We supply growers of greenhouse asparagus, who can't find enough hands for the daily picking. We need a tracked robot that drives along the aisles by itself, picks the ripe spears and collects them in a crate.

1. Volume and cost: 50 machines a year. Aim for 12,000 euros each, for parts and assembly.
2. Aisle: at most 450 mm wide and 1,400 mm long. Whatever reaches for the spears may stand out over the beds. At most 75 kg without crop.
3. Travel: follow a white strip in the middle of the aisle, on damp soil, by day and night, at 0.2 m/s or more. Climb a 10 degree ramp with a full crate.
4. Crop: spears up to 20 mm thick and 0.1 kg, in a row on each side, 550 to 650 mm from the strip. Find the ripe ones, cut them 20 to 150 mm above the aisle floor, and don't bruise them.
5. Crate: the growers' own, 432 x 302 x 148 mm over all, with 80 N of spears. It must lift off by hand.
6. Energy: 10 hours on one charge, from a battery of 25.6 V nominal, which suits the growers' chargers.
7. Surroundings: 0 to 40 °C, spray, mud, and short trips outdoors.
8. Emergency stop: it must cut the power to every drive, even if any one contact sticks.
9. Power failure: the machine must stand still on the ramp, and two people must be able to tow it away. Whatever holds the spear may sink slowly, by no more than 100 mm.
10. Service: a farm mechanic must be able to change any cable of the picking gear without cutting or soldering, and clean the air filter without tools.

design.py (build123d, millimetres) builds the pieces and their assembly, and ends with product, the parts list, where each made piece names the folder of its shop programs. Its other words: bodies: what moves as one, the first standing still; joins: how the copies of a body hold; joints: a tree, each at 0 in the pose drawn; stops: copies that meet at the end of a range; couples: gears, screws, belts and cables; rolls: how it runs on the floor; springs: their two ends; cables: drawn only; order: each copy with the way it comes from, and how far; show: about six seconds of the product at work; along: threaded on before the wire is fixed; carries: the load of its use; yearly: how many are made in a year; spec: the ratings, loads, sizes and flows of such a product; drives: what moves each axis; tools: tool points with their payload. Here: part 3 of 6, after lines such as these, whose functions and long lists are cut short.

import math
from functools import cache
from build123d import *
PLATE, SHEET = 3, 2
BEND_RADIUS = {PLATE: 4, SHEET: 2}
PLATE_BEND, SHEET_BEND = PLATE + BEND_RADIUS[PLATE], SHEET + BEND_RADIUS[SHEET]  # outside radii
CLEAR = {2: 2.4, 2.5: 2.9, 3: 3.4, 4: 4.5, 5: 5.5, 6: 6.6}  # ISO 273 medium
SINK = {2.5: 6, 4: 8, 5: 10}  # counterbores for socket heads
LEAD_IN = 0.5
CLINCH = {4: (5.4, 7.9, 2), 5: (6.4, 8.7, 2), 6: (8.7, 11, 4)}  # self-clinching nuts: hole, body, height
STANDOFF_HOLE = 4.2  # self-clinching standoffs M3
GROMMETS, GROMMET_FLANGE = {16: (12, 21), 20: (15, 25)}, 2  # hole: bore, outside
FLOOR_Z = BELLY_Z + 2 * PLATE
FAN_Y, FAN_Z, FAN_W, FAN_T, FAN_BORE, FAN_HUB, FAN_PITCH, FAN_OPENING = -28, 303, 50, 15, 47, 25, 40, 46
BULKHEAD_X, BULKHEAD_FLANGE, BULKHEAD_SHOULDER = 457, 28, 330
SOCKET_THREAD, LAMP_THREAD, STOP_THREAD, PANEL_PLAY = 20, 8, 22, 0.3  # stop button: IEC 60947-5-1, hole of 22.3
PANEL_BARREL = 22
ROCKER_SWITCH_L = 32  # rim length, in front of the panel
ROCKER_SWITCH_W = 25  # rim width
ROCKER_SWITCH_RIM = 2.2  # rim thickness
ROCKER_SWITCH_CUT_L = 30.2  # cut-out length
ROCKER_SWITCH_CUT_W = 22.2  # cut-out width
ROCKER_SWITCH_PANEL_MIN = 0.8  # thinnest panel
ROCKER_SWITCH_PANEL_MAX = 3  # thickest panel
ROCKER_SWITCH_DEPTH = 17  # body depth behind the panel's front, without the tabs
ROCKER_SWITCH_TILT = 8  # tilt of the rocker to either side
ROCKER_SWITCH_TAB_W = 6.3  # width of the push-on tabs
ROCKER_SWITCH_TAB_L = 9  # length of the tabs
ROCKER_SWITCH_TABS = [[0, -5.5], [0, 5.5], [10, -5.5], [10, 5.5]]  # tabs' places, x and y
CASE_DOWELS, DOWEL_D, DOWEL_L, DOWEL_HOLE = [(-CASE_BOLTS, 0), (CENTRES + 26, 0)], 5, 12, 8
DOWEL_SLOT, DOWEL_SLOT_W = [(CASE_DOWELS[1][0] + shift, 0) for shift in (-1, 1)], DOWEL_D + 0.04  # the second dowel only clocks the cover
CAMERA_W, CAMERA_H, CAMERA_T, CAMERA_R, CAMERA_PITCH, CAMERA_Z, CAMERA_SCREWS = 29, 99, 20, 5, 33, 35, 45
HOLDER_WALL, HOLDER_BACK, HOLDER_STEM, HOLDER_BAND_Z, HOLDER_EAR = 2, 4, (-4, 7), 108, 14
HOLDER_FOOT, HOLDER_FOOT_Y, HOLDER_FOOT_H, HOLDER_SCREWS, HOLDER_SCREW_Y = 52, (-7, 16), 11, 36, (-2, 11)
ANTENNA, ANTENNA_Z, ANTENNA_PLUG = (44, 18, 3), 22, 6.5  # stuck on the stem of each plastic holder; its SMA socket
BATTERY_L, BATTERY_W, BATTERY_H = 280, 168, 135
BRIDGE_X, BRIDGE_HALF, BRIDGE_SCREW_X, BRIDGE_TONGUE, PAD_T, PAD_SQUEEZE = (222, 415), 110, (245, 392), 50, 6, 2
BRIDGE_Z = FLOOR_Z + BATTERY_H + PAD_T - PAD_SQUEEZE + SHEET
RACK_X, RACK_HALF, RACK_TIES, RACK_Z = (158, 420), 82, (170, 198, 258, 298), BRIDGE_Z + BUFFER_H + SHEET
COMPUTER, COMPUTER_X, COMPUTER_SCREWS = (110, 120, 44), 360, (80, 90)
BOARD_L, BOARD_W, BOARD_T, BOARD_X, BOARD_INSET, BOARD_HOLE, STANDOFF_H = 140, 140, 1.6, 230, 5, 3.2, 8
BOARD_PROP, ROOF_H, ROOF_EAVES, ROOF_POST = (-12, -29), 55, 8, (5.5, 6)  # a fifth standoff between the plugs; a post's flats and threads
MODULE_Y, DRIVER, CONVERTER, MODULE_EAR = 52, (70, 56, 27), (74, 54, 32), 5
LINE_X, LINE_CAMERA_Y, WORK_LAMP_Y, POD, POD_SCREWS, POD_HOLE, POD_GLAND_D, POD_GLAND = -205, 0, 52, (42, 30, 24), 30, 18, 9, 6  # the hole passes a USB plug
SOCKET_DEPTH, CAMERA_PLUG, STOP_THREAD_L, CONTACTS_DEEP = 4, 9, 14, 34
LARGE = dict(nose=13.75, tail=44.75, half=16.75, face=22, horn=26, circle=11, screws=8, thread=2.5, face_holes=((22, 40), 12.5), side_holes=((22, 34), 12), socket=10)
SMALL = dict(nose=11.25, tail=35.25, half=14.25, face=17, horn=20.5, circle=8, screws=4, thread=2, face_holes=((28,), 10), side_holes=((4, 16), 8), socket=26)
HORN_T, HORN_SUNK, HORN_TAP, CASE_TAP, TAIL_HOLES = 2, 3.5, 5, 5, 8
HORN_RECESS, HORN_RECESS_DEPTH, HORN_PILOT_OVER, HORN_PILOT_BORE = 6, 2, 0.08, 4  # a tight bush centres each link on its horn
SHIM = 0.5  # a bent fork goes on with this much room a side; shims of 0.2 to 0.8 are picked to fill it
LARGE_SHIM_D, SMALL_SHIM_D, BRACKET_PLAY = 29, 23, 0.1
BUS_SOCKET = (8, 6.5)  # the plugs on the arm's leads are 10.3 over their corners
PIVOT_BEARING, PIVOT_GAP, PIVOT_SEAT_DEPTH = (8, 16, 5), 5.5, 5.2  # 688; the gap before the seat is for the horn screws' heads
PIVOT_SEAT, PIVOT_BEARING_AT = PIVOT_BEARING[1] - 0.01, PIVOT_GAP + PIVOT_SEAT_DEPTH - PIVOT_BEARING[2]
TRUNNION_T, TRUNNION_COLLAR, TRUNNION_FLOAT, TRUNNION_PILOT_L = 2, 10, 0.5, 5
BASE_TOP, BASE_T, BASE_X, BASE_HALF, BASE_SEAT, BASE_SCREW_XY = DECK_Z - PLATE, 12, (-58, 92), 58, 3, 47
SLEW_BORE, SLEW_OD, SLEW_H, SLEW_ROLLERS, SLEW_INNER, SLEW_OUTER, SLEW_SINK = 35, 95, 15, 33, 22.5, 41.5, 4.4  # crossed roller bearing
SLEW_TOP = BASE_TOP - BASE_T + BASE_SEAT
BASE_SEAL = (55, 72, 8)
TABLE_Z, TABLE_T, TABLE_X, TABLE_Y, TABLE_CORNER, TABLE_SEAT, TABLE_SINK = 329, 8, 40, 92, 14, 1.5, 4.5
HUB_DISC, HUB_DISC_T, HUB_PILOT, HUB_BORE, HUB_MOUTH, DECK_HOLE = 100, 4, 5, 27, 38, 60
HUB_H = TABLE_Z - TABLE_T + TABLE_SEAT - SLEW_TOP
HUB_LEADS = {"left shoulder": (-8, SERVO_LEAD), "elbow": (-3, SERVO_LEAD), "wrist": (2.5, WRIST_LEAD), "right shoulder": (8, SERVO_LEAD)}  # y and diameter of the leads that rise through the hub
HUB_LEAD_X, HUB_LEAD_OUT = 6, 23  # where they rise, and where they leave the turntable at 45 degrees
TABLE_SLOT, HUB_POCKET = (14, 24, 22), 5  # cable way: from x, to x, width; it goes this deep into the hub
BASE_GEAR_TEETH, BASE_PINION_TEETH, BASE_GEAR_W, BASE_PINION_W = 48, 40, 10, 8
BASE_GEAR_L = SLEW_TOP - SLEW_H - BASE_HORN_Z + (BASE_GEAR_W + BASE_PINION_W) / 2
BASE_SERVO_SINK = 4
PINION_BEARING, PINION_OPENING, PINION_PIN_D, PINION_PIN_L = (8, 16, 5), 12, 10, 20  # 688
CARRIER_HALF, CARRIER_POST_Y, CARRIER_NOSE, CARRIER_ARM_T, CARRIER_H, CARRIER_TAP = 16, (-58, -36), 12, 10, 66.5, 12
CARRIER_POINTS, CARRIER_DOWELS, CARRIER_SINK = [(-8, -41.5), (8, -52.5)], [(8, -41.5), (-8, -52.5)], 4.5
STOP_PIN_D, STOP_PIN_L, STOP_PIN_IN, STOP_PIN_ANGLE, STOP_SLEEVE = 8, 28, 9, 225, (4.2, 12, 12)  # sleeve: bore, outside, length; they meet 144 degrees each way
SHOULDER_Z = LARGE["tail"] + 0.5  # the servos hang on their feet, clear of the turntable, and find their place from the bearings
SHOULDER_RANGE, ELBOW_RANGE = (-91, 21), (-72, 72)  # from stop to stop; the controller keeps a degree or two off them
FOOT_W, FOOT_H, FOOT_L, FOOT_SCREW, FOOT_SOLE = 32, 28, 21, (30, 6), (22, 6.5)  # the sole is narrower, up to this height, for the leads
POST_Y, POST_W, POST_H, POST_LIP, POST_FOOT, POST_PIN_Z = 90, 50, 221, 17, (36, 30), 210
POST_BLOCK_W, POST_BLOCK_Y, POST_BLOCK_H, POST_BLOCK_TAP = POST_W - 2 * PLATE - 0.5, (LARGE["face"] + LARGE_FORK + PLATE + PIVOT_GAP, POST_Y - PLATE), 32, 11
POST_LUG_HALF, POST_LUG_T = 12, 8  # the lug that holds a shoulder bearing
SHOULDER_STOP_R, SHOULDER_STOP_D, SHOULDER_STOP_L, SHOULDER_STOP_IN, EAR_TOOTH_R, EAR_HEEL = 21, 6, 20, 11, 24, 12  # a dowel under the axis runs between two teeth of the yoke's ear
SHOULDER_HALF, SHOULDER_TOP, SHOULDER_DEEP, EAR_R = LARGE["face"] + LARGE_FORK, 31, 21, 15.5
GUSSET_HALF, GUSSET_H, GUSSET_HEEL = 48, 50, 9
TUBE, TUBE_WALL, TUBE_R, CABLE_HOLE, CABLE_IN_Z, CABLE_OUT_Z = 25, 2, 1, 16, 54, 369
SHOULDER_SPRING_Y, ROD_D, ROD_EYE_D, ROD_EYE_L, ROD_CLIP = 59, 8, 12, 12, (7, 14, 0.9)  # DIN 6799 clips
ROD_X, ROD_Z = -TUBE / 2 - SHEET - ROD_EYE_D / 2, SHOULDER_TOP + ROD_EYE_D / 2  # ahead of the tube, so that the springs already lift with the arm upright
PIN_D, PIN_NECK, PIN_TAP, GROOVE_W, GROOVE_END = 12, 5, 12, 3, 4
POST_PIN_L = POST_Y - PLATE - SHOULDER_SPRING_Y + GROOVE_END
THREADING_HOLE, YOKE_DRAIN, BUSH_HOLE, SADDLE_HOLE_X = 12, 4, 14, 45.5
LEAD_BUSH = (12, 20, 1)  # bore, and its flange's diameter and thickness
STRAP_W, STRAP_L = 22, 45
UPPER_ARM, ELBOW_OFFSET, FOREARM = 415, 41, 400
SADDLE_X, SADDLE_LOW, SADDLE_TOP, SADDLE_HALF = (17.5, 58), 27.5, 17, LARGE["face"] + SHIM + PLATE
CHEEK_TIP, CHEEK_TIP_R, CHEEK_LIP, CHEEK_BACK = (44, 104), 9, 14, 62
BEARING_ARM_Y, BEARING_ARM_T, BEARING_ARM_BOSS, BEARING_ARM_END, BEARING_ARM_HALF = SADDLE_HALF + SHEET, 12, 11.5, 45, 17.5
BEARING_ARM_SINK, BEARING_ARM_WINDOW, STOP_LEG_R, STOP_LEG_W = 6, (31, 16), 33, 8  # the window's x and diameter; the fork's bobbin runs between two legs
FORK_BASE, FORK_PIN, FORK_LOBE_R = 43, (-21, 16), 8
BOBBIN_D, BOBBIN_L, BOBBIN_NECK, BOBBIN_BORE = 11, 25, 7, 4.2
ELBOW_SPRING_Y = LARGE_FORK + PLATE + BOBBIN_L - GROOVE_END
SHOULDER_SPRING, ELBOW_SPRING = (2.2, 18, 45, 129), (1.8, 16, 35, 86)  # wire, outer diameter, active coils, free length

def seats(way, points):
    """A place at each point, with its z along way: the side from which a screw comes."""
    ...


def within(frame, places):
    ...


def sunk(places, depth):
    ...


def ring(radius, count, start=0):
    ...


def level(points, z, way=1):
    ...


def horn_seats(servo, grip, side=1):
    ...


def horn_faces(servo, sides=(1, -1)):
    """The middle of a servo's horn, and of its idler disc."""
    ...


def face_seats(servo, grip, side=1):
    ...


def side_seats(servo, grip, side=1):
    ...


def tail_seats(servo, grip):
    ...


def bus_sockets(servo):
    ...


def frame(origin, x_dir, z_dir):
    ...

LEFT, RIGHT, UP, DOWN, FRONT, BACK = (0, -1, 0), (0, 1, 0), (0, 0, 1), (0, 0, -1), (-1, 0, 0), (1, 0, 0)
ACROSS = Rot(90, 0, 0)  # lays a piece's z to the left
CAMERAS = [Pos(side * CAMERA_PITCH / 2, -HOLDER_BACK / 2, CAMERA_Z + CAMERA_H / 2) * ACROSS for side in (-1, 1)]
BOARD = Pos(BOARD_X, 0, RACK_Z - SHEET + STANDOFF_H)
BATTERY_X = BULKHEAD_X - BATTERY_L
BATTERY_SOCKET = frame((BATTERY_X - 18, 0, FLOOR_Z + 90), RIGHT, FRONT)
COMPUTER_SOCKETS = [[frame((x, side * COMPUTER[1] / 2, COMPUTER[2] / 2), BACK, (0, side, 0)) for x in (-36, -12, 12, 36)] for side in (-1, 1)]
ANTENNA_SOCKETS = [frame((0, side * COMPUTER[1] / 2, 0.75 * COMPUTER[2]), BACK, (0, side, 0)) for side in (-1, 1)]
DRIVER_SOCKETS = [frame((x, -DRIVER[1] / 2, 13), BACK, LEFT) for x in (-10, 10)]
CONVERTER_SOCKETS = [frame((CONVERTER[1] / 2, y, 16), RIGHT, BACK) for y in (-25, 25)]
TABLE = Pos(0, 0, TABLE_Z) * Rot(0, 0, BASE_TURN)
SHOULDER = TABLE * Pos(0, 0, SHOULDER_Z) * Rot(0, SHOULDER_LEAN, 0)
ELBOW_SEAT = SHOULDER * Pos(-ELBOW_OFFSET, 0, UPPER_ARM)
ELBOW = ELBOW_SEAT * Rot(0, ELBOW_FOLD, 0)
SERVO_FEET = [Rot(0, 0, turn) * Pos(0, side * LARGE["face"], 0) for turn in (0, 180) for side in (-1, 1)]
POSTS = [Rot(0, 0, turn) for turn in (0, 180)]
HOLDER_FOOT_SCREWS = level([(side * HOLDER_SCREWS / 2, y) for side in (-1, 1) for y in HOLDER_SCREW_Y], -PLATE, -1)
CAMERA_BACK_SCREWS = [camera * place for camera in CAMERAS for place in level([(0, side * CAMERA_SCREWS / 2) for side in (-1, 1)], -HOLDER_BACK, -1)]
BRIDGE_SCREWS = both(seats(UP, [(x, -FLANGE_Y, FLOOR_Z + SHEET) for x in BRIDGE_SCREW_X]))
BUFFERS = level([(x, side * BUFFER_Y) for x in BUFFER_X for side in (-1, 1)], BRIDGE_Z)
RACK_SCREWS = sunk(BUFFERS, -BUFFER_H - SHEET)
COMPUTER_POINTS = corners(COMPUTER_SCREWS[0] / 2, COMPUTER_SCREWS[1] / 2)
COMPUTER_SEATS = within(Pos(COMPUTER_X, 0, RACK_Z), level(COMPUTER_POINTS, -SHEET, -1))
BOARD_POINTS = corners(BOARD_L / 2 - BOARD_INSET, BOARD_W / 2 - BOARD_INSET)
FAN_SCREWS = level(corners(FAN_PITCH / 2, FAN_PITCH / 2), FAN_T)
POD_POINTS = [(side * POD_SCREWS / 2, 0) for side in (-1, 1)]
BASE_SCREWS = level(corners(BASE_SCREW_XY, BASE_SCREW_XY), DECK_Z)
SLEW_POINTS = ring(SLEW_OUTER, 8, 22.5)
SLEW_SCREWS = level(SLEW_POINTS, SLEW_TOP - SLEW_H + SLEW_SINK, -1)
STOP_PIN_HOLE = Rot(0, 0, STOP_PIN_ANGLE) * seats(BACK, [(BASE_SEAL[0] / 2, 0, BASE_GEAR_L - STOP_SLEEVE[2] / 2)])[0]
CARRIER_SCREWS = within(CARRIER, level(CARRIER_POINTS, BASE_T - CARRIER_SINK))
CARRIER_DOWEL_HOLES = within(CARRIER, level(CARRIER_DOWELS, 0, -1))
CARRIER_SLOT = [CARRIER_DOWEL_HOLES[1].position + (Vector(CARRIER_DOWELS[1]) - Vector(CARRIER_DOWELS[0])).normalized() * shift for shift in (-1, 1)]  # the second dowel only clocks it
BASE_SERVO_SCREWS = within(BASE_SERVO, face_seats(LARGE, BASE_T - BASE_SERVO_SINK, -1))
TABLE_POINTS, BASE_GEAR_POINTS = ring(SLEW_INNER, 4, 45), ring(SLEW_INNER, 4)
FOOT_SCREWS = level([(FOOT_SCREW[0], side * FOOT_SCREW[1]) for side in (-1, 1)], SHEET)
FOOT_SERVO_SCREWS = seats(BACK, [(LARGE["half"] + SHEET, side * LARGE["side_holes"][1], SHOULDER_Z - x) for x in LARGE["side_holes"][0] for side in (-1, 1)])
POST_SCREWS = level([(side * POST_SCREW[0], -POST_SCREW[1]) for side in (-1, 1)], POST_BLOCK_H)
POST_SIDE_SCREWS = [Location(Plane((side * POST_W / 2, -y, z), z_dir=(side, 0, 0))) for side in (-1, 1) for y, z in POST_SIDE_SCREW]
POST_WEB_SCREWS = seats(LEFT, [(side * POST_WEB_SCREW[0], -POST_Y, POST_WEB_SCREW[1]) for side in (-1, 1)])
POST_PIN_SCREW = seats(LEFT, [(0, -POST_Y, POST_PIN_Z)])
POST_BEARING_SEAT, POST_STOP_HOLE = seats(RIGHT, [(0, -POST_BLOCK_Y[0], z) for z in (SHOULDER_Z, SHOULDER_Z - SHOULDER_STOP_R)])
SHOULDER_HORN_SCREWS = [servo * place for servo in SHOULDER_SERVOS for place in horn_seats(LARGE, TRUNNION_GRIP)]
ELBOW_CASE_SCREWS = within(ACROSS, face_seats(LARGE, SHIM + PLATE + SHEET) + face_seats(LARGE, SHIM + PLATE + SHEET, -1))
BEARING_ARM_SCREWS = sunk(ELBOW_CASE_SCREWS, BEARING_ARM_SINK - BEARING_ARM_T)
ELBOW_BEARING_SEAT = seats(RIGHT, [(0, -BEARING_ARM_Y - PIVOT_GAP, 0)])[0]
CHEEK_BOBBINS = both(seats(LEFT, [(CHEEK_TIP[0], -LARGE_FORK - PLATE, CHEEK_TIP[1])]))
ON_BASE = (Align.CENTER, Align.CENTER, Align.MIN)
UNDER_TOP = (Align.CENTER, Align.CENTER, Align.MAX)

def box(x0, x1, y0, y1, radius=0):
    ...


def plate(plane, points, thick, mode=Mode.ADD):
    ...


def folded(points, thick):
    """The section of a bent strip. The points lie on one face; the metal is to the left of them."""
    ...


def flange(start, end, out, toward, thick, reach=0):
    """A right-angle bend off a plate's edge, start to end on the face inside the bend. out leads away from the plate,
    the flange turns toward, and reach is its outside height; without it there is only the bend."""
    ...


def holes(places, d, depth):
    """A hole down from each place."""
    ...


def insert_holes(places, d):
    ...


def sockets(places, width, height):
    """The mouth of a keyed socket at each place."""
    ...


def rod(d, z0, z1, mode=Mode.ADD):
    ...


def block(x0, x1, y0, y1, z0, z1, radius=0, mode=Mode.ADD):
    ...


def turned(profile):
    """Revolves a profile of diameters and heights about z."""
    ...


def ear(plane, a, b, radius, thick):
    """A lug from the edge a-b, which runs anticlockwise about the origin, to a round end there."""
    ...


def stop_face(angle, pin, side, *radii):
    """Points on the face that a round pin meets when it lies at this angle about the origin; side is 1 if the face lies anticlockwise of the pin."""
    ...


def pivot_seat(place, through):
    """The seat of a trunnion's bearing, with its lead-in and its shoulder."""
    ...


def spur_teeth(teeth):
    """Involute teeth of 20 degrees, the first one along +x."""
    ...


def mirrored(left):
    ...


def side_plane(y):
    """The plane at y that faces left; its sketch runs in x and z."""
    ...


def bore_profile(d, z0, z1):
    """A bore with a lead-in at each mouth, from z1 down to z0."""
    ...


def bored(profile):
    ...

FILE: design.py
@cache
def make_camera_holder():  # it faces -y
    half, back = (CAMERA_PITCH + CAMERA_W) / 2 + HOLDER_WALL + 0.3, HOLDER_BACK / 2
    with BuildPart() as holder:
        with BuildSketch(side_plane(back)):  # a hood for each camera
            with Locations(*[(camera.position.X, camera.position.Z) for camera in CAMERAS]):
                RectangleRounded(CAMERA_W + 2 * HOLDER_WALL + 0.6, CAMERA_H + 2 * HOLDER_WALL + 0.6, CAMERA_R + HOLDER_WALL)
        extrude(amount=HOLDER_BACK + CAMERA_T - 4)
        block(-HOLDER_FOOT / 2, HOLDER_FOOT / 2, *HOLDER_FOOT_Y, 0, HOLDER_FOOT_H, 3)
        block(2 - HOLDER_FOOT / 2, HOLDER_FOOT / 2 - 2, *HOLDER_STEM, 0, CAMERA_Z + 18, 2)
        block(-half, half, 0, back + 3, HOLDER_BAND_Z + 2, HOLDER_BAND_Z + 14)
        for x in (-half, half - 4):  # ears
            plate(Plane.YZ.offset(x), [(0, HOLDER_BAND_Z - 4), (back + HOLDER_EAR, HOLDER_BAND_Z - 4, 5), (back + HOLDER_EAR, HOLDER_BAND_Z + 14, 5), (0, HOLDER_BAND_Z + 14)], 4)
        holes(seats(BACK, [(half, back + HOLDER_EAR - 6, HOLDER_BAND_Z + 5)]), CLEAR[3], 2 * half)
        with BuildSketch(*[Plane(camera) for camera in CAMERAS]):
            RectangleRounded(CAMERA_W + 0.6, CAMERA_H + 0.6, CAMERA_R)
        extrude(amount=CAMERA_T, mode=Mode.SUBTRACT)
        with Locations(*[camera * Pos(0, -CAMERA_H / 2, 4) for camera in CAMERAS]):  # ways for the plugs
            Box(14, 10, CAMERA_T, align=ON_BASE, mode=Mode.SUBTRACT)
        block(-3.5, 3.5, -back - 6, back, CAMERA_Z + 28, HOLDER_BAND_Z - 6, mode=Mode.SUBTRACT)  # air slot between the hoods
        holes(CAMERA_BACK_SCREWS, CLEAR[3], HOLDER_BACK)
        insert_holes(sunk(HOLDER_FOOT_SCREWS, PLATE), 4)
    return holder.part


CAMERA_EYES = ((34, 11), (-14, 11), (-39, 5))  # lenses and projector: height, diameter


@cache
def make_camera():  # its back lies on z = 0 and y is up
    with BuildPart() as camera:
        block(-CAMERA_W / 2, CAMERA_W / 2, -CAMERA_H / 2, CAMERA_H / 2, 0, CAMERA_T, CAMERA_R)
        chamfer(camera.edges().group_by(Axis.Z)[-1], 0.8)
        for y, d in CAMERA_EYES:
            holes(level([(0, y)], CAMERA_T), d, 1.5)
        block(-5, 5, -CAMERA_H / 2 - CAMERA_PLUG, -CAMERA_H / 2, CAMERA_T / 2 - 3.5, CAMERA_T / 2 + 3.5, 2)  # USB plug
        holes(level([(0, side * CAMERA_SCREWS / 2) for side in (-1, 1)], 0, -1), 3, 6)
    return camera.part


@cache
def make_antenna():  # its back lies on z = 0
    length, width, thick = ANTENNA
    with BuildPart() as antenna:
        block(-length / 2, length / 2, -width / 2, width / 2, 0, thick, 3)
    return antenna.part


# ================================================================ electrics
def make_battery():
    with BuildPart() as battery:
        block(BATTERY_X, BULKHEAD_X, -BATTERY_W / 2, BATTERY_W / 2, FLOOR_Z, FLOOR_Z + BATTERY_H, 8)
        fillet(battery.edges().group_by(Axis.Z)[-1], 3)
        with Locations(BATTERY_SOCKET):
            Box(40, 20, 20, align=UNDER_TOP)
        sockets([BATTERY_SOCKET], 24, 12)
    return battery.part


def make_battery_bridge():
    leg, foot, lip = BATTERY_W / 2 + 1 + SHEET, FLOOR_Z + SHEET, BATTERY_X + BEND_RADIUS[SHEET]
    with BuildPart() as bridge:
        plate(Plane.YZ.offset(BRIDGE_X[0]), folded([(BRIDGE_HALF, foot), (leg, foot), (leg, BRIDGE_Z), (-leg, BRIDGE_Z), (-leg, foot), (-BRIDGE_HALF, foot)], SHEET), BRIDGE_X[1] - BRIDGE_X[0])
        block(lip, BRIDGE_X[0], -BRIDGE_TONGUE, BRIDGE_TONGUE, BRIDGE_Z - SHEET, BRIDGE_Z)
        flange((lip, -BRIDGE_TONGUE, BRIDGE_Z - SHEET), (lip, BRIDGE_TONGUE, BRIDGE_Z - SHEET), FRONT, DOWN, SHEET, 25)
        holes(BRIDGE_SCREWS, CLEAR[5], SHEET)
        holes(BUFFERS, CLEAR[4], SHEET)
    return bridge.part


def make_battery_pad():
    with BuildPart() as pad:
        block(*BRIDGE_X, -BRIDGE_TONGUE, BRIDGE_TONGUE, 0, PAD_T, 5)
    return pad.part


def make_electronics_plate():
    with BuildPart() as rack:
        block(*RACK_X, -RACK_HALF, RACK_HALF, RACK_Z - SHEET, RACK_Z, 6)
        holes(RACK_SCREWS + COMPUTER_SEATS, CLEAR[4], SHEET)
        holes(level([(x, side * (RACK_HALF - 6)) for x in RACK_TIES for side in (-1, 1)], RACK_Z), 5, SHEET)  # for the harness's ties, which are not drawn
        holes(within(BOARD, level([*BOARD_POINTS, BOARD_PROP], 0)), STANDOFF_HOLE, STANDOFF_H)
    return rack.part


def make_control_board():  # bare, without its parts and plugs
    with BuildPart() as board:
        block(-BOARD_L / 2, BOARD_L / 2, -BOARD_W / 2, BOARD_W / 2, 0, BOARD_T)
        holes(level([*BOARD_POINTS, BOARD_PROP], BOARD_T), BOARD_HOLE, BOARD_T)
    return board.part


def make_board_roof():  # keeps drips off the board, also while the lid is off
    half_l, half_w = BOARD_L / 2 + ROOF_EAVES, BOARD_W / 2 + ROOF_EAVES
    with BuildPart() as roof:
        block(-half_l, half_l, -half_w, half_w, 0, SHEET, 6)
        holes(level(BOARD_POINTS, SHEET), CLEAR[3], SHEET)
    return roof.part


def make_fan():  # it blows along the computer's fins; its blades are not drawn
    with BuildPart() as fan:
        block(-FAN_W / 2, FAN_W / 2, -FAN_W / 2, FAN_W / 2, 0, FAN_T, 4)
        rod(FAN_BORE, 0, FAN_T, Mode.SUBTRACT)
        rod(FAN_HUB, 1, FAN_T)
        with Locations((0, 0, FAN_T)):
            with PolarLocations(FAN_BORE / 4, 4):
                Box(FAN_BORE / 2 + 1, 2.5, 2, align=UNDER_TOP)
        holes(FAN_SCREWS, 4.3, FAN_T)
    return fan.part


def finned_case(length, width, height, base=0):
    block(-length / 2, length / 2, -width / 2, width / 2, base, height, 3)
    with Locations((0, 0, height)):
        with GridLocations(0, 7, 1, int(width / 7) - 1):
            Box(length, 4, 6, align=UNDER_TOP, mode=Mode.SUBTRACT)


def make_computer():
    with BuildPart() as computer:
        finned_case(*COMPUTER)
        sockets(sum(COMPUTER_SOCKETS, []), 13, 7)
        holes(ANTENNA_SOCKETS, ANTENNA_PLUG, SOCKET_DEPTH)
        holes(level(COMPUTER_POINTS, 0, -1), 4, 8)
    return computer.part


def flanged_module(length, width, height, plugs):
    with BuildPart() as module:
        block(-length / 2 - 2 * MODULE_EAR, length / 2 + 2 * MODULE_EAR, -width / 2, width / 2, 0, PLATE, 3)
        finned_case(length, width, height, PLATE)
        sockets(plugs, 15, 9)
        holes(level([(side * (length / 2 + MODULE_EAR), 0) for side in (-1, 1)], PLATE), CLEAR[3], PLATE)
    return module.part


@cache
def make_track_driver():
    return flanged_module(*DRIVER, DRIVER_SOCKETS)


@cache
def make_converter():
    return flanged_module(CONVERTER[1], CONVERTER[0], CONVERTER[2], CONVERTER_SOCKETS)


def pod(front_d, front_l):
    with BuildPart() as unit:
        block(-POD[0] / 2, POD[0] / 2, -POD[1] / 2, POD[1] / 2, 0, POD[2], 4)
        rod(front_d, POD[2], POD[2] + front_l)
        rod(front_d - 4, POD[2] + front_l - 1, POD[2] + front_l, Mode.SUBTRACT)
        rod(POD_GLAND_D, -POD_GLAND, 0)  # cable gland
        holes(level(POD_POINTS, 0, -1), 3, 7)
    return unit.part


def make_line_camera():
    return pod(16, 10)


def make_work_lamp():
    return pod(28, 4)


def make_stop_button():  # its two closed contacts lie in the barrel
    with BuildPart() as button:
        turned([(0, 14), (27, 14), (29, 12), (29, 0), (STOP_THREAD, 0), (STOP_THREAD, -STOP_THREAD_L), (STOP_THREAD - 2, -STOP_THREAD_L), (STOP_THREAD - 2, -CONTACTS_DEEP), (0, -CONTACTS_DEEP)])
        rod(16.2, 4, 14, Mode.SUBTRACT)
    return button.part


def make_stop_button_head():
    with BuildPart() as head:
        turned([(0, 31), (24, 30.5), (37, 28.5), (40, 26), (40, 21), (24, 18), (16, 18), (16, 4), (0, 4)])
    return head.part

def make_rocker_switch_housing():
    with BuildPart() as housing:
        with Locations((0, 0, ROCKER_SWITCH_RIM / 2)):
            Box(ROCKER_SWITCH_L, ROCKER_SWITCH_W, ROCKER_SWITCH_RIM)
        fillet(housing.edges().filter_by(Axis.Z), 1)
        chamfer(housing.faces().sort_by(Axis.Z)[-1].edges(), 0.5)
        with Locations((0, 0, -ROCKER_SWITCH_DEPTH / 2)):
            Box(ROCKER_SWITCH_CUT_L - 0.3, ROCKER_SWITCH_CUT_W - 0.3, ROCKER_SWITCH_DEPTH)
        with BuildSketch(Plane.XZ):  # snap wedges at both ends; their slopes take every panel thickness
            end = ROCKER_SWITCH_CUT_L / 2 - 0.2
            Polygon((end, -ROCKER_SWITCH_PANEL_MIN), (end + 0.75, -ROCKER_SWITCH_PANEL_MAX - 0.4), (end, -ROCKER_SWITCH_DEPTH * 0.65), align=None)
            mirror(about=Plane.YZ)
        extrude(amount=ROCKER_SWITCH_CUT_W * 0.22, both=True)
        with Locations((0, 0, -2.5 - ROCKER_SWITCH_L / 10)):  # well for the rocker
            Box(ROCKER_SWITCH_CUT_L - 2.3, ROCKER_SWITCH_CUT_W - 1.7, ROCKER_SWITCH_L, align=(Align.CENTER, Align.CENTER, Align.MIN), mode=Mode.SUBTRACT)
        with Locations(Location((0, 0, ROCKER_SWITCH_RIM / 2), (90, 0, 0))):
            Cylinder(0.65, ROCKER_SWITCH_CUT_W - 0.8, mode=Mode.SUBTRACT)  # the rocker's pivots snap in here
        with Locations(*[(x, y, -ROCKER_SWITCH_DEPTH - ROCKER_SWITCH_TAB_L / 2) for x, y in ROCKER_SWITCH_TABS]):
            Box(0.8, ROCKER_SWITCH_TAB_W, ROCKER_SWITCH_TAB_L)
        with Locations(*[Location((x, y, -ROCKER_SWITCH_DEPTH - ROCKER_SWITCH_TAB_L * 0.6), (0, 90, 0)) for x, y in ROCKER_SWITCH_TABS]):
            Cylinder(ROCKER_SWITCH_TAB_W / 7, 2, mode=Mode.SUBTRACT)
    return housing.part


def make_rocker_switch_rocker():
    r, slope = ROCKER_SWITCH_CUT_L / 2 - 1.3, math.tan(math.radians(ROCKER_SWITCH_TILT))
    top = ROCKER_SWITCH_RIM / 2 + 0.3  # height of the V's bottom above the pivot
    with BuildPart() as level:
        with BuildSketch(Plane.XZ):
            Circle(r)
            Polygon((0, top), (r, top + r * slope), (r, -2), (-r, -2), (-r, top + r * slope), align=None, mode=Mode.INTERSECT)
        extrude(amount=ROCKER_SWITCH_CUT_W / 2 - 1, both=True)
        with Locations(Location((0, 0, 0), (90, 0, 0))):
            Cylinder(0.6, ROCKER_SWITCH_CUT_W - 0.9)
        with BuildSketch(Plane(Location((0.55 * r, 0, top + 0.55 * r * slope), (0, -ROCKER_SWITCH_TILT, 0)))):
            Rectangle(r * 0.4, 0.6)  # I: on
        extrude(amount=-0.2, mode=Mode.SUBTRACT)
        with BuildSketch(Plane(Location((-0.55 * r, 0, top + 0.55 * r * slope), (0, ROCKER_SWITCH_TILT, 0)))):
            Circle(r * 0.2)  # O: off
            Circle(r * 0.2 - 0.5, mode=Mode.SUBTRACT)
        extrude(amount=-0.2, mode=Mode.SUBTRACT)
    with BuildPart() as rocker:  # drawn off, its O end pressed
        with Locations(Location((0, 0, ROCKER_SWITCH_RIM / 2), (0, -ROCKER_SWITCH_TILT, 0))):
            add(level.part)
    return rocker.part


def make_pilot_lamp():
    with BuildPart() as lamp:
        turned([(0, 6), (6, 6), (9, 4), (9, 1.5), (10.5, 1.5), (10.5, 0), (LAMP_THREAD, 0), (LAMP_THREAD, -PANEL_BARREL), (0, -PANEL_BARREL)])
    return lamp.part


def make_charge_socket():
    with BuildPart() as socket:
        turned([(0, -2), (17, -2), (17, 5), (22, 5), (28, 1.5), (28, 0), (SOCKET_THREAD, 0), (SOCKET_THREAD, -PANEL_BARREL), (0, -PANEL_BARREL)])
        holes(level(ring(4.5, 3), -2), 2.6, 10)  # female contacts: no finger reaches the battery's voltage
    return socket.part


# ================================================================ bus servos
def servo_holes(servo):
    """The mouths of a servo case's M2.5 holes."""
    sides = [place for side in (-1, 1) for place in face_seats(servo, 0, side) + side_seats(servo, 0, side)]
    return sides + tail_seats(servo, 0)


def servo_case(servo):
    nose, tail, half, face = (servo[key] for key in ("nose", "tail", "half", "face"))
    with BuildPart() as case:
        plate(Plane.XY.offset(-face), [(-nose, -half, 4), (tail, -half, 2), (tail, half, 2), (-nose, half, 4)], 2 * face)
        chamfer(case.edges().group_by(Axis.Z)[0] + case.edges().group_by(Axis.Z)[-1], LEAD_IN)
        with BuildSketch(Plane.XY.offset(-face / 4 - 0.3), Plane.XY.offset(face / 4 - 0.3)):  # seams of the three case shells
            with Locations(((tail - nose) / 2, 0)):
                Rectangle(tail + nose + 2, 2 * half + 2)
                RectangleRounded(tail + nose - 0.8, 2 * half - 0.8, 4, mode=Mode.SUBTRACT)
        extrude(amount=0.6, mode=Mode.SUBTRACT)
        holes(level([(0, 0)], face) + level([(0, 0)], -face, -1), servo["horn"] + 0.4, HORN_SUNK)
        rod(8.1, -face, face, Mode.SUBTRACT)
        sockets(bus_sockets(servo), *BUS_SOCKET)
        holes(servo_holes(servo), 2.5, CASE_TAP)
    return case.part


def servo_output(servo, sides):
    """The horn on its shaft, with an idler disc at the back if it has two sides."""
    face = servo["face"]
    with BuildPart() as output:
        rod(8, HORN_SUNK - face, face)
        for side in sides:
            turned([(d, side * z) for d, z in ((0, face + HORN_T), *chamfered(servo["horn"], face + HORN_T), (servo["horn"], face - HORN_SUNK), (0, face - HORN_SUNK))])
            holes(horn_seats(servo, 0, side), servo["thread"], HORN_TAP)
            holes(horn_faces(servo, (side,)), HORN_RECESS, HORN_RECESS_DEPTH)
    return output.part


@cache
def make_large_servo():
    return servo_case(LARGE)


@cache
def make_small_servo():
    return servo_case(SMALL)


@cache
def make_large_horn():
    return servo_output(LARGE, (1,))


def make_large_horn_and_idler():
    return servo_output(LARGE, (1, -1))


@cache
def make_small_horn():
    return servo_output(SMALL, (1,))


@cache
def make_small_horn_and_idler():
    return servo_output(SMALL, (1, -1))


def horn_shim(servo, d):
    with BuildPart() as shim:
        rod(d, 0, SHIM)
        rod(HORN_RECESS + 0.2, 0, SHIM, Mode.SUBTRACT)
        holes(level(ring(servo["circle"], servo["screws"]), SHIM), CLEAR[servo["thread"]], SHIM)
    return shim.part


def make_large_horn_shim():
    return horn_shim(LARGE, LARGE_SHIM_D)


def make_small_horn_shim():
    return horn_shim(SMALL, SMALL_SHIM_D)


HORN_PILOT_D, HORN_PILOT_EDGE = HORN_RECESS + HORN_PILOT_OVER, 0.3


def make_horn_pilot():  # its middle lies in the horn's face; each axis's zero is taught after assembly
    half = [(HORN_PILOT_BORE, HORN_RECESS_DEPTH), (HORN_PILOT_D - 2 * HORN_PILOT_EDGE, HORN_RECESS_DEPTH), (HORN_PILOT_D, HORN_RECESS_DEPTH - HORN_PILOT_EDGE)]
    with BuildPart() as pilot:
        turned(half + [(d, -z) for d, z in half[::-1]])
    return pilot.part


TRUNNION_JOURNAL, TRUNNION_PILOT, TRUNNION_END = PIVOT_BEARING[0] - 0.01, HORN_RECESS - 0.02, PIVOT_GAP + PIVOT_SEAT_DEPTH
TRUNNION_PROFILE = [(TRUNNION_JOURNAL - 1, TRUNNION_END), (TRUNNION_JOURNAL, TRUNNION_END - LEAD_IN), (TRUNNION_JOURNAL, PIVOT_BEARING_AT - TRUNNION_FLOAT),
                    (TRUNNION_COLLAR, PIVOT_BEARING_AT - TRUNNION_FLOAT), (TRUNNION_COLLAR, TRUNNION_T), (LARGE_SHIM_D, TRUNNION_T)]
TRUNNION_HOLES = level(ring(LARGE["circle"], LARGE["screws"]), TRUNNION_T)


def make_trunnion():  # its pilot passes the fork into the horn, the horn screws hold its flange, and the bearing slides on its journal
    with BuildPart() as trunnion:
        turned([(0, TRUNNION_END), *TRUNNION_PROFILE, (LARGE_SHIM_D, 0), (TRUNNION_PILOT, 0), (TRUNNION_PILOT, LEAD_IN - TRUNNION_PILOT_L),
                (TRUNNION_PILOT - 1, -TRUNNION_PILOT_L), (0, -TRUNNION_PILOT_L)])
        holes(TRUNNION_HOLES, CLEAR[2.5], TRUNNION_T)
    return trunnion.part


# ================================================================ arm base
def make_base_plate():  # hangs under the deck with the bearing, its seal and the base servo
    under = BASE_TOP - BASE_T
    with BuildPart() as base:
        block(*BASE_X, -BASE_HALF, BASE_HALF, under, BASE_TOP, 10)
        rod(BASE_SEAL[1], under, BASE_TOP, Mode.SUBTRACT)
        rod(SLEW_OD, under, SLEW_TOP, Mode.SUBTRACT)
        rims = base.edges().filter_by(GeomType.CIRCLE).filter_by(lambda e: e.radius > 30).sort_by(Axis.Z)
        chamfer([rims[0], rims[-1]], LEAD_IN)
        holes(SLEW_SCREWS, 4, 30)
        holes(BASE_SCREWS, 5, PLATE + BASE_T)
        holes(BASE_SERVO_SCREWS, CLEAR[2.5], BASE_T)
        holes(sunk(BASE_SERVO_SCREWS, -BASE_SERVO_SINK), SINK[2.5], BASE_SERVO_SINK)
        holes(CARRIER_SCREWS, CLEAR[4], BASE_T)
        holes(sunk(CARRIER_SCREWS, -CARRIER_SINK), SINK[4], CARRIER_SINK)
        holes(CARRIER_DOWEL_HOLES[:1], DOWEL_D, DOWEL_HOLE)
        with BuildSketch(Plane.XY.offset(under)):
            SlotCenterPoint(tuple(CARRIER_DOWEL_HOLES[1].position)[:2], tuple(CARRIER_SLOT[1])[:2], DOWEL_SLOT_W)
        extrude(amount=DOWEL_HOLE, mode=Mode.SUBTRACT)
    return base.part


def make_pinion_carrier():  # dowelled under the base plate; its pin takes the tooth force off the servo and sets the gears' centres
    half, back = CARRIER_HALF + 1, CARRIER_POST_Y[0] - 1
    with BuildPart() as carrier:
        block(-CARRIER_HALF, CARRIER_HALF, *CARRIER_POST_Y, CARRIER_ARM_T - CARRIER_H, 0, 3)
        plate(Plane.XY.offset(-CARRIER_H), [(-half, back, 4), (half, back, 4), (half, CARRIER_NOSE, CARRIER_NOSE), (-half, CARRIER_NOSE, CARRIER_NOSE)], CARRIER_ARM_T)
        rod(PINION_PIN_D, -CARRIER_H, 0, Mode.SUBTRACT)
        holes(level(CARRIER_POINTS, 0), 4, CARRIER_TAP)
        holes(level(CARRIER_DOWELS, 0), DOWEL_D, DOWEL_HOLE)
    return carrier.part


PIN_SHANK, PIN_JOURNAL, PIN_SHOULDER = PINION_PIN_D + 0.03, PINION_BEARING[0] - 0.01, PINION_PIN_L - PINION_BEARING[2] - 0.3
PINION_PIN_PROFILE = [(PIN_JOURNAL - 1, PINION_PIN_L), (PIN_JOURNAL, PINION_PIN_L - LEAD_IN), (PIN_JOURNAL, PIN_SHOULDER), (PIN_SHANK, PIN_SHOULDER), (PIN_SHANK, LEAD_IN), (PIN_SHANK - 1, 0)]


def make_pinion_pin():  # pressed flush into the carrier; the bearing slides on it
    with BuildPart() as pin:
        turned([(0, PINION_PIN_L), *PINION_PIN_PROFILE, (0, 0)])
    return pin.part


def make_stop_sleeve():  # the base gear's stop pin meets it
    bore, outside, length = STOP_SLEEVE
    return make_sleeve(bore, outside, 0, length)


ROLLER_RIDGE = 4.2


def make_slew_outer_ring():  # its counterbored side is up
    middle, race = SLEW_H / 2, 2 * SLEW_ROLLERS + 0.5
    with BuildPart() as outer:
        turned([(race, 0), (SLEW_OD - 1, 0), (SLEW_OD, 0.5), (SLEW_OD, SLEW_H), (race, SLEW_H), (race, middle + ROLLER_RIDGE), (race + 2 * ROLLER_RIDGE, middle), (race, middle - ROLLER_RIDGE)])
        holes(level(SLEW_POINTS, SLEW_H), CLEAR[4], SLEW_H)
        holes(level(SLEW_POINTS, SLEW_H), 8, SLEW_SINK)
    return outer.part


def make_slew_inner_ring():  # the crossed rollers are drawn as one ridge
    middle, race = SLEW_H / 2, 2 * SLEW_ROLLERS
    with BuildPart() as inner:
        turned([(SLEW_BORE, 0), (race - 0.5, 0), (race - 0.5, middle - ROLLER_RIDGE), (race, middle - ROLLER_RIDGE), (race + 2 * ROLLER_RIDGE, middle),
                (race, middle + ROLLER_RIDGE), (race - 0.5, middle + ROLLER_RIDGE), (race - 0.5, SLEW_H), (SLEW_BORE, SLEW_H)])
        holes(level(ring(SLEW_INNER, 8), SLEW_H), 4, SLEW_H)
    return inner.part


PILOT_D = SLEW_BORE - 0.03
HUB_PROFILE = [(PILOT_D - 1, -HUB_PILOT), (PILOT_D, 0.5 - HUB_PILOT), (PILOT_D, 0), (BASE_SEAL[0] - 1, 0), (BASE_SEAL[0], 1), (BASE_SEAL[0], HUB_H - HUB_DISC_T),
               (HUB_DISC - 0.05, HUB_H - HUB_DISC_T), (HUB_DISC - 0.05, HUB_H - 0.5), (HUB_DISC - 1, HUB_H)]
HUB_BORE_PROFILE = [(HUB_MOUTH, HUB_H), (HUB_BORE, 2), (HUB_BORE, -HUB_PILOT)]


def make_base_hub():  # its disc roofs the hole in the deck; it is hollow for four leads
    with BuildPart() as hub:
        turned(HUB_PROFILE + HUB_BORE_PROFILE)
        holes(level(TABLE_POINTS, HUB_H), CLEAR[4], HUB_H)
        holes(level([(TABLE_SLOT[0], 0)], HUB_H), TABLE_SLOT[2], HUB_POCKET)
    return hub.part


def cable_way(depth, mode):
    with BuildSketch() as slot:
        with Locations(((TABLE_SLOT[0] + TABLE_SLOT[1]) / 2, 0)):
            SlotCenterToCenter(TABLE_SLOT[1] - TABLE_SLOT[0], TABLE_SLOT[2])
    extrude(slot.sketch, -depth, mode=mode)


def make_hub_seal():  # putty that stays soft, pressed round the leads when they are in; it keeps rain out of the hollow hub, and is picked out to change a lead
    with BuildPart() as seal:
        cable_way(TABLE_T - TABLE_SEAT, Mode.ADD)
        for y, d in HUB_LEADS.values():
            holes(seats((1, 0, 1), [(HUB_LEAD_OUT + d, y, d)]), d, 2 * d + 2 * TABLE_T)
    return seal.part


BASE_GEAR_PROFILE = [(PILOT_D - 1, BASE_GEAR_L + HUB_PILOT), (PILOT_D, BASE_GEAR_L + HUB_PILOT - 0.5), (PILOT_D, BASE_GEAR_L), (BASE_SEAL[0], BASE_GEAR_L), (BASE_SEAL[0], BASE_GEAR_W)]
BASE_GEAR_BORE_PROFILE = bore_profile(HUB_BORE, 0, BASE_GEAR_L + HUB_PILOT)


def make_base_gear():
    with BuildPart() as gear:
        extrude(spur_teeth(BASE_GEAR_TEETH), BASE_GEAR_W, dir=UP)
        turned([(0, BASE_GEAR_L + HUB_PILOT), *BASE_GEAR_PROFILE, (0, BASE_GEAR_W)])
        bored(BASE_GEAR_BORE_PROFILE)
        holes(level(BASE_GEAR_POINTS, BASE_GEAR_L), CLEAR[4], BASE_GEAR_L)
        holes([STOP_PIN_HOLE], STOP_PIN_D, STOP_PIN_IN + 1)
    return gear.part


PINION_SEAT, PINION_BEARING_AT = PINION_BEARING[1] - 0.01, -PINION_BEARING[2] - 0.5
BASE_PINION_PROFILE = [(LARGE["horn"] + 0.05, 1), (LARGE["horn"] + 0.05, 0), (PINION_SEAT + 0.6, 0), (PINION_SEAT, -0.3), (PINION_SEAT, PINION_BEARING_AT),
                       (PINION_OPENING, PINION_BEARING_AT), (PINION_OPENING, 1 - BASE_PINION_W)]


def make_base_pinion():  # a shallow seat centres it on the servo's horn, whose face is z = 0; it runs on a bearing of its own
    with BuildPart() as pinion:
        extrude(Plane.XY.offset(1) * spur_teeth(BASE_PINION_TEETH), BASE_PINION_W, dir=DOWN)
        bored(BASE_PINION_PROFILE)
        holes(level(ring(LARGE["circle"], LARGE["screws"]), 0), CLEAR[2.5], BASE_PINION_W)
    return pinion.part


TABLE_OUTLINE = [(sx * x, sy * y, 4) for sx, sy, order in ((1, 1, 1), (-1, 1, -1), (-1, -1, 1), (1, -1, -1))
                 for x, y in [(TABLE_X, TABLE_Y - TABLE_CORNER), (TABLE_X - TABLE_CORNER, TABLE_Y)][::order]]
TABLE_FOOT_SCREWS = [foot * place for foot in SERVO_FEET for place in FOOT_SCREWS]
TABLE_POST_SCREWS = [post * place for post in POSTS for place in POST_SCREWS]


def make_turntable():
    with BuildPart() as table:
        plate(Plane.XY.offset(-TABLE_T), TABLE_OUTLINE, TABLE_T)
        rod(HUB_DISC, -TABLE_T, TABLE_SEAT - TABLE_T, Mode.SUBTRACT)
        cable_way(TABLE_T, Mode.SUBTRACT)
        holes(level(TABLE_POINTS, 0), CLEAR[4], TABLE_T)
        holes(level(TABLE_POINTS, 0), SINK[4], TABLE_SINK)
        holes(TABLE_FOOT_SCREWS, 4, SHEET + TABLE_T)
        holes(TABLE_POST_SCREWS, 5, POST_BLOCK_H + TABLE_T)
    return table.part


@cache
def make_servo_foot():
    x = LARGE["half"]
    with BuildPart() as foot:
        plate(side_plane(FOOT_W / 2), folded([(x, FOOT_H), (x, 0), (x + FOOT_L, 0)], SHEET), FOOT_W)
        for side in (-1, 1):
            block(x, x + FOOT_L, *sorted((side * FOOT_SOLE[0] / 2, side * FOOT_W)), 0, FOOT_SOLE[1], mode=Mode.SUBTRACT)
        holes(FOOT_SERVO_SCREWS, CLEAR[2.5], SHEET)
        holes(FOOT_SCREWS, CLEAR[4], SHEET)
    return foot.part


@cache
def make_spring_post():
    half, inside, root = POST_W / 2 - PLATE_BEND, PLATE - POST_Y, PLATE_BEND - POST_Y
    with BuildPart() as post:
        plate(side_plane(inside), box(-half, half, 0, POST_H), PLATE)
        for side in (-1, 1):
            flange((side * half, inside, 0), (side * half, inside, POST_H), (side, 0, 0), RIGHT, PLATE)
            plate(Plane.YZ.offset(side * POST_W / 2 - PLATE * (side > 0)), [
                (root, 0), (POST_FOOT[0] - POST_Y, 0), (POST_FOOT[0] - POST_Y, POST_FOOT[1], 3), (POST_LIP - POST_Y, POST_FOOT[1], 8), (POST_LIP - POST_Y, POST_H, 2), (root, POST_H)], PLATE)
        holes(POST_SIDE_SCREWS + POST_WEB_SCREWS, CLEAR[4], PLATE)
        holes(POST_PIN_SCREW, CLEAR[5], PLATE)
    return post.part


POST_BLOCK_HOLES = sunk(POST_SIDE_SCREWS, (POST_W - POST_BLOCK_W) / 2) + sunk(POST_WEB_SCREWS, PLATE)


@cache
def make_post_block():  # fills the foot of a post, bolts it to the turntable, and carries a shoulder bearing and its stop
    with BuildPart() as foot:
        block(-POST_BLOCK_W / 2, POST_BLOCK_W / 2, -POST_BLOCK_Y[1], -POST_BLOCK_Y[0], 0, POST_BLOCK_H, BEND_RADIUS[PLATE] + 0.5)
        block(-POST_LUG_HALF, POST_LUG_HALF, -POST_BLOCK_Y[0] - POST_LUG_T, -POST_BLOCK_Y[0], POST_BLOCK_H, SHOULDER_Z + POST_LUG_HALF, 2)
        pivot_seat(POST_BEARING_SEAT, POST_LUG_T)
        holes([POST_STOP_HOLE], SHOULDER_STOP_D, SHOULDER_STOP_IN + 1)
        holes(POST_SCREWS, CLEAR[5], POST_BLOCK_H)
        holes(POST_BLOCK_HOLES, 4, POST_BLOCK_TAP)
    return foot.part


def chamfered(d, z):
    """The lead-in of a round end at z."""
    return [(d - 2 * LEAD_IN, z), (d, z - LEAD_IN)]


def groove(d, neck, z):
    """The groove for a spring's hook, from its upper flank down."""
    return [(d, z + GROOVE_W / 2), (neck, z + GROOVE_W / 2), (neck, z - GROOVE_W / 2), (d, z - GROOVE_W / 2)]


@cache
def make_post_pin():
    with BuildPart() as pin:
        turned([(0, POST_PIN_L), *chamfered(PIN_D, POST_PIN_L), *groove(PIN_D, PIN_NECK, POST_PIN_L - GROOVE_END), (PIN_D, 0), (0, 0)])
        holes(level([(0, 0)], 0, -1), 5, PIN_TAP)
    return pin.part


# ================================================================ upper arm: yoke, tube, gussets, rod eyes, straps and saddle are welded
def pilot_holes(half, way=LEFT):
    """The holes for the pilots, in line through both ears of a fork."""
    holes(seats(way, [Vector(way) * half]), HORN_RECESS, 2 * half)


def make_shoulder_yoke():
    under, half, root = SHOULDER_TOP - PLATE, SHOULDER_HALF - BEND_RADIUS[PLATE], SHOULDER_TOP - PLATE_BEND
    (front_tip, front_root), (rear_tip, rear_root) = (stop_face(limit - 90, SHOULDER_STOP_D, side, EAR_TOOTH_R, EAR_R / 2) for limit, side in zip(SHOULDER_RANGE, (-1, 1)))
    with BuildPart() as yoke:
        block(-SHOULDER_DEEP, SHOULDER_DEEP, -half, half, under, SHOULDER_TOP)
        for side in (-1, 1):
            plane = side_plane(side * SHOULDER_HALF + PLATE * (side > 0))
            flange((-SHOULDER_DEEP, side * half, under), (SHOULDER_DEEP, side * half, under), (0, side, 0), DOWN, PLATE)
            plate(plane, [(SHOULDER_DEEP, root), (-SHOULDER_DEEP, root), (*front_tip, 1), front_root, rear_root, (*rear_tip, 1), (SHOULDER_DEEP, -EAR_HEEL, 8)], PLATE)
            with Locations(plane):
                Cylinder(EAR_R + 1, PLATE, align=ON_BASE)
        holes(SHOULDER_HORN_SCREWS, CLEAR[2.5], TRUNNION_T + PLATE)
        pilot_holes(SHOULDER_HALF + PLATE)
        holes(level([(0, 0)], SHOULDER_TOP), YOKE_DRAIN, PLATE)
    return yoke.part


@cache
def make_gusset():
    half = [(GUSSET_HALF, SHOULDER_TOP), (GUSSET_HALF, SHOULDER_TOP + GUSSET_HEEL, 3), (TUBE / 2, SHOULDER_TOP + GUSSET_H, 3)]
    with BuildPart() as gusset:
        plate(Plane.YZ.offset(TUBE / 2), half + [(-y, *rest) for y, *rest in half[::-1]], SHEET)
        holes(seats(BACK, [(TUBE, 0, CABLE_IN_Z)]), GROMMETS[CABLE_HOLE][1] + 1, TUBE)
    return gusset.part


@cache
def make_strap():  # doubles a side of a tube where it meets the saddle or the elbow fork
    with BuildPart() as strap:
        plate(Plane.XY, [(0, -STRAP_W / 2), (STRAP_L, -STRAP_W / 2, 2), (STRAP_L, STRAP_W / 2, 2), (0, STRAP_W / 2)], PLATE)
    return strap.part


def square_tube(plane, length):
    with BuildSketch(plane) as section:
        RectangleRounded(TUBE, TUBE, TUBE_R)
        Rectangle(TUBE - 2 * TUBE_WALL, TUBE - 2 * TUBE_WALL, mode=Mode.SUBTRACT)
    extrude(section.sketch, length)


UPPER_GROMMETS = [frame((TUBE / 2, 0, CABLE_IN_Z), UP, BACK), frame((-TUBE / 2, 0, CABLE_OUT_Z), UP, FRONT)]


def make_upper_arm_tube():
    with BuildPart() as tube:
        square_tube(Plane.XY.offset(SHOULDER_TOP), UPPER_ARM - SADDLE_LOW - SHOULDER_TOP)
        holes(UPPER_GROMMETS[:1], THREADING_HOLE, TUBE)
        holes(UPPER_GROMMETS, CABLE_HOLE, TUBE_WALL)
    return tube.part


ROD_END, ROD_HOLE, CLIP_Y, CLIP_GROOVE = SHOULDER_SPRING_Y + GROOVE_END, ROD_D + 0.2, GUSSET_HALF + 0.5, 1


def make_rod_eye():  # lies in the corner between yoke and front gusset
    return make_sleeve(ROD_HOLE, ROD_EYE_D, 0, ROD_EYE_L)


def make_spring_rod():
    half = [*chamfered(ROD_D, ROD_END), *groove(ROD_D, PIN_NECK, SHOULDER_SPRING_Y),
            (ROD_D, CLIP_Y + CLIP_GROOVE), (ROD_CLIP[0], CLIP_Y + CLIP_GROOVE), (ROD_CLIP[0], CLIP_Y), (ROD_D, CLIP_Y)]
    with BuildPart() as bar:
        turned([(0, ROD_END), *half, *[(d, -z) for d, z in half[::-1]], (0, -ROD_END)])
    return bar.part


def make_elbow_saddle():  # about the elbow's axis
    out = SADDLE_HALF
    with BuildPart() as saddle:
        plate(Plane.YZ.offset(SADDLE_X[0]), folded([(-out, SADDLE_TOP), (-out, -SADDLE_LOW), (out, -SADDLE_LOW), (out, SADDLE_TOP)], PLATE), SADDLE_X[1] - SADDLE_X[0])
        holes(ELBOW_CASE_SCREWS, CLEAR[2.5], PLATE + SHEET)
        holes(level([(SADDLE_HOLE_X, 0)], PLATE - SADDLE_LOW), BUSH_HOLE, PLATE)
    return saddle.part


@cache
def make_lead_bush():  # keeps the wrist's lead off the edges of saddle and fork, and passes its plug
    bore, flange_d, flange_t = LEAD_BUSH
    with BuildPart() as bush:
        turned([(bore, -PLATE), (BUSH_HOLE - 0.6, -PLATE), (BUSH_HOLE, 0.3 - PLATE), (BUSH_HOLE, 0), (flange_d, 0), (flange_d, flange_t), (bore + 1, flange_t), (bore, flange_t - 0.5)])
    return bush.part


def make_saddle_shim():
    with BuildPart() as shim:
        block(SADDLE_X[0], LARGE["tail"], -LARGE["half"], LARGE["half"], 0, SHIM, 2)
        holes(face_seats(LARGE, SHIM - LARGE["face"]), CLEAR[2.5], SHIM)
    return shim.part


@cache
def make_left_cheek():
    inside, (x, z), back = -SADDLE_HALF, CHEEK_TIP, CHEEK_BACK - SHEET_BEND
    with BuildPart() as cheek:
        plate(side_plane(inside), [(SADDLE_X[0], -SADDLE_LOW, 2), (back, -SADDLE_LOW), (back, z - CHEEK_TIP_R), (x + CHEEK_TIP_R, z + CHEEK_TIP_R, CHEEK_TIP_R - 1),
                                   (x - CHEEK_TIP_R + 2, z + CHEEK_TIP_R, CHEEK_TIP_R - 1), (SADDLE_X[0], SADDLE_TOP, 10)], SHEET)
        flange((back, inside, -SADDLE_LOW), (back, inside, z - CHEEK_TIP_R), BACK, RIGHT, SHEET, CHEEK_LIP)
        holes(ELBOW_CASE_SCREWS, CLEAR[2.5], SHEET)
        holes(CHEEK_BOBBINS, CLINCH[4][0], SHEET)
    return cheek.part


def make_right_cheek():
    return mirrored(make_left_cheek())


@cache
def bearing_arm_blank():
    bobbin, plane, half = math.degrees(math.atan2(FORK_PIN[1], FORK_PIN[0])), side_plane(-BEARING_ARM_Y), BEARING_ARM_HALF
    lower, upper = ([*stop_face(bobbin - limit, BOBBIN_D, side, BEARING_ARM_BOSS / 2, STOP_LEG_R), *stop_face(bobbin - limit, BOBBIN_D + 2 * STOP_LEG_W, side, STOP_LEG_R)]
                    for limit, side in zip(ELBOW_RANGE, (1, -1)))
    with BuildPart() as blank:
        plate(plane, [lower[0], (*lower[1], 2), (*lower[2], 2), (0, -half, 5), (BEARING_ARM_END, -half, 4), (BEARING_ARM_END, half, 4),
                      (BEARING_ARM_WINDOW[0], half, 5), (*upper[2], 2), (*upper[1], 2), upper[0]], BEARING_ARM_T)
        with Locations(plane):
            Cylinder(BEARING_ARM_BOSS, BEARING_ARM_T, align=ON_BASE)
        roots = [edge for edge in blank.edges().filter_by(Axis.Y) if abs(math.hypot(edge.center().X, edge.center().Z) - BEARING_ARM_BOSS) < 0.01]
        fillet(roots, 2)
    return blank.part


@cache
def make_left_bearing_arm():  # reaches from the cheek over the fork to an elbow bearing; its two legs are the elbow's stops
    screws = BEARING_ARM_SCREWS[:4]
    with BuildPart() as arm:
        add(bearing_arm_blank())
        block(-2 * STOP_LEG_R, SADDLE_X[0], -BEARING_ARM_Y - PIVOT_GAP, -BEARING_ARM_Y, -2 * STOP_LEG_R, 2 * STOP_LEG_R, mode=Mode.SUBTRACT)
        pivot_seat(ELBOW_BEARING_SEAT, BEARING_ARM_T - PIVOT_GAP)
        holes(seats(RIGHT, [(BEARING_ARM_WINDOW[0], -BEARING_ARM_Y, 0)]), BEARING_ARM_WINDOW[1], BEARING_ARM_T)
        holes(screws, CLEAR[2.5], BEARING_ARM_T - BEARING_ARM_SINK)
        holes(sunk(screws, -BEARING_ARM_SINK), SINK[2.5], BEARING_ARM_SINK)
    return arm.part


def make_right_bearing_arm():
    return mirrored(make_left_bearing_arm())


@cache
def make_spring_bobbin():
    with BuildPart() as bobbin:
        turned([(BOBBIN_BORE, BOBBIN_L), *chamfered(BOBBIN_D, BOBBIN_L), *groove(BOBBIN_D, BOBBIN_NECK, BOBBIN_L - GROOVE_END), (BOBBIN_D, 0), (BOBBIN_BORE, 0)])
    return bobbin.part


def spring_ends(upper, lower, necks, wire):
    """Where a spring's hooks bear behind the necks of its two pins."""
    reach = (lower.position - upper.position).normalized() * (necks + wire) / 2
    return upper.position - reach, lower.position + reach

SHOULDER_SPRINGS = [spring_ends(TABLE * Pos(0, side * SHOULDER_SPRING_Y, POST_PIN_Z), SHOULDER * Pos(ROD_X, side * SHOULDER_SPRING_Y, ROD_Z), PIN_NECK, SHOULDER_SPRING[0])
                    for side in (-1, 1)]
ELBOW_SPRINGS = [spring_ends(ELBOW_SEAT * Pos(CHEEK_TIP[0], side * ELBOW_SPRING_Y, CHEEK_TIP[1]), ELBOW * Pos(FORK_PIN[0], side * ELBOW_SPRING_Y, FORK_PIN[1]), BOBBIN_NECK, ELBOW_SPRING[0])
                 for side in (-1, 1)]


def tension_spring(wire, outer, ends):  # the coils are drawn as a tube, and the hooks as closed eyes
    length, mean = (ends[1] - ends[0]).length, outer - wire
    with BuildPart() as spring:
        rod(outer, mean - 1.5 * wire, length - mean + 1.5 * wire)
        rod(outer - 2 * wire, 0, length, Mode.SUBTRACT)
        with Locations(*[Pos(0, 0, z) * ACROSS for z in (mean / 2, length - mean / 2)]):
            Torus(mean / 2, wire / 2)
        rod(outer + 1, 0, length, Mode.INTERSECT)
    return spring.part


@cache
def make_shoulder_spring():
    return tension_spring(*SHOULDER_SPRING[:2], SHOULDER_SPRINGS[0])


@cache
def make_elbow_spring():
    return tension_spring(*ELBOW_SPRING[:2], ELBOW_SPRINGS[0])


# ================================================================ forearm: fork and straps are welded to the tube
def fork(base, half, height, radius, thick):
    """A U whose outer base lies at x = base, with round ears on the y axis, 2 * half apart inside."""
    way, inside = math.copysign(1, base), BEND_RADIUS[thick]
    under, root = base - way * thick, base - way * (thick + inside)
    block(*sorted((base, under)), inside - half, half - inside, -height / 2, height / 2)
    for side in (-1, 1):
        flange((under, side * (half - inside), -height / 2), (under, side * (half - inside), height / 2), (0, side, 0), (-way, 0, 0), thick)
        ear(side_plane(side * half + thick * (side > 0)), (root, -way * height / 2), (root, way * height / 2), radius, thick)
    pilot_holes(half + thick)


FORK_BUSH = frame((PLATE - FORK_BASE, 0, 0), UP, BACK)
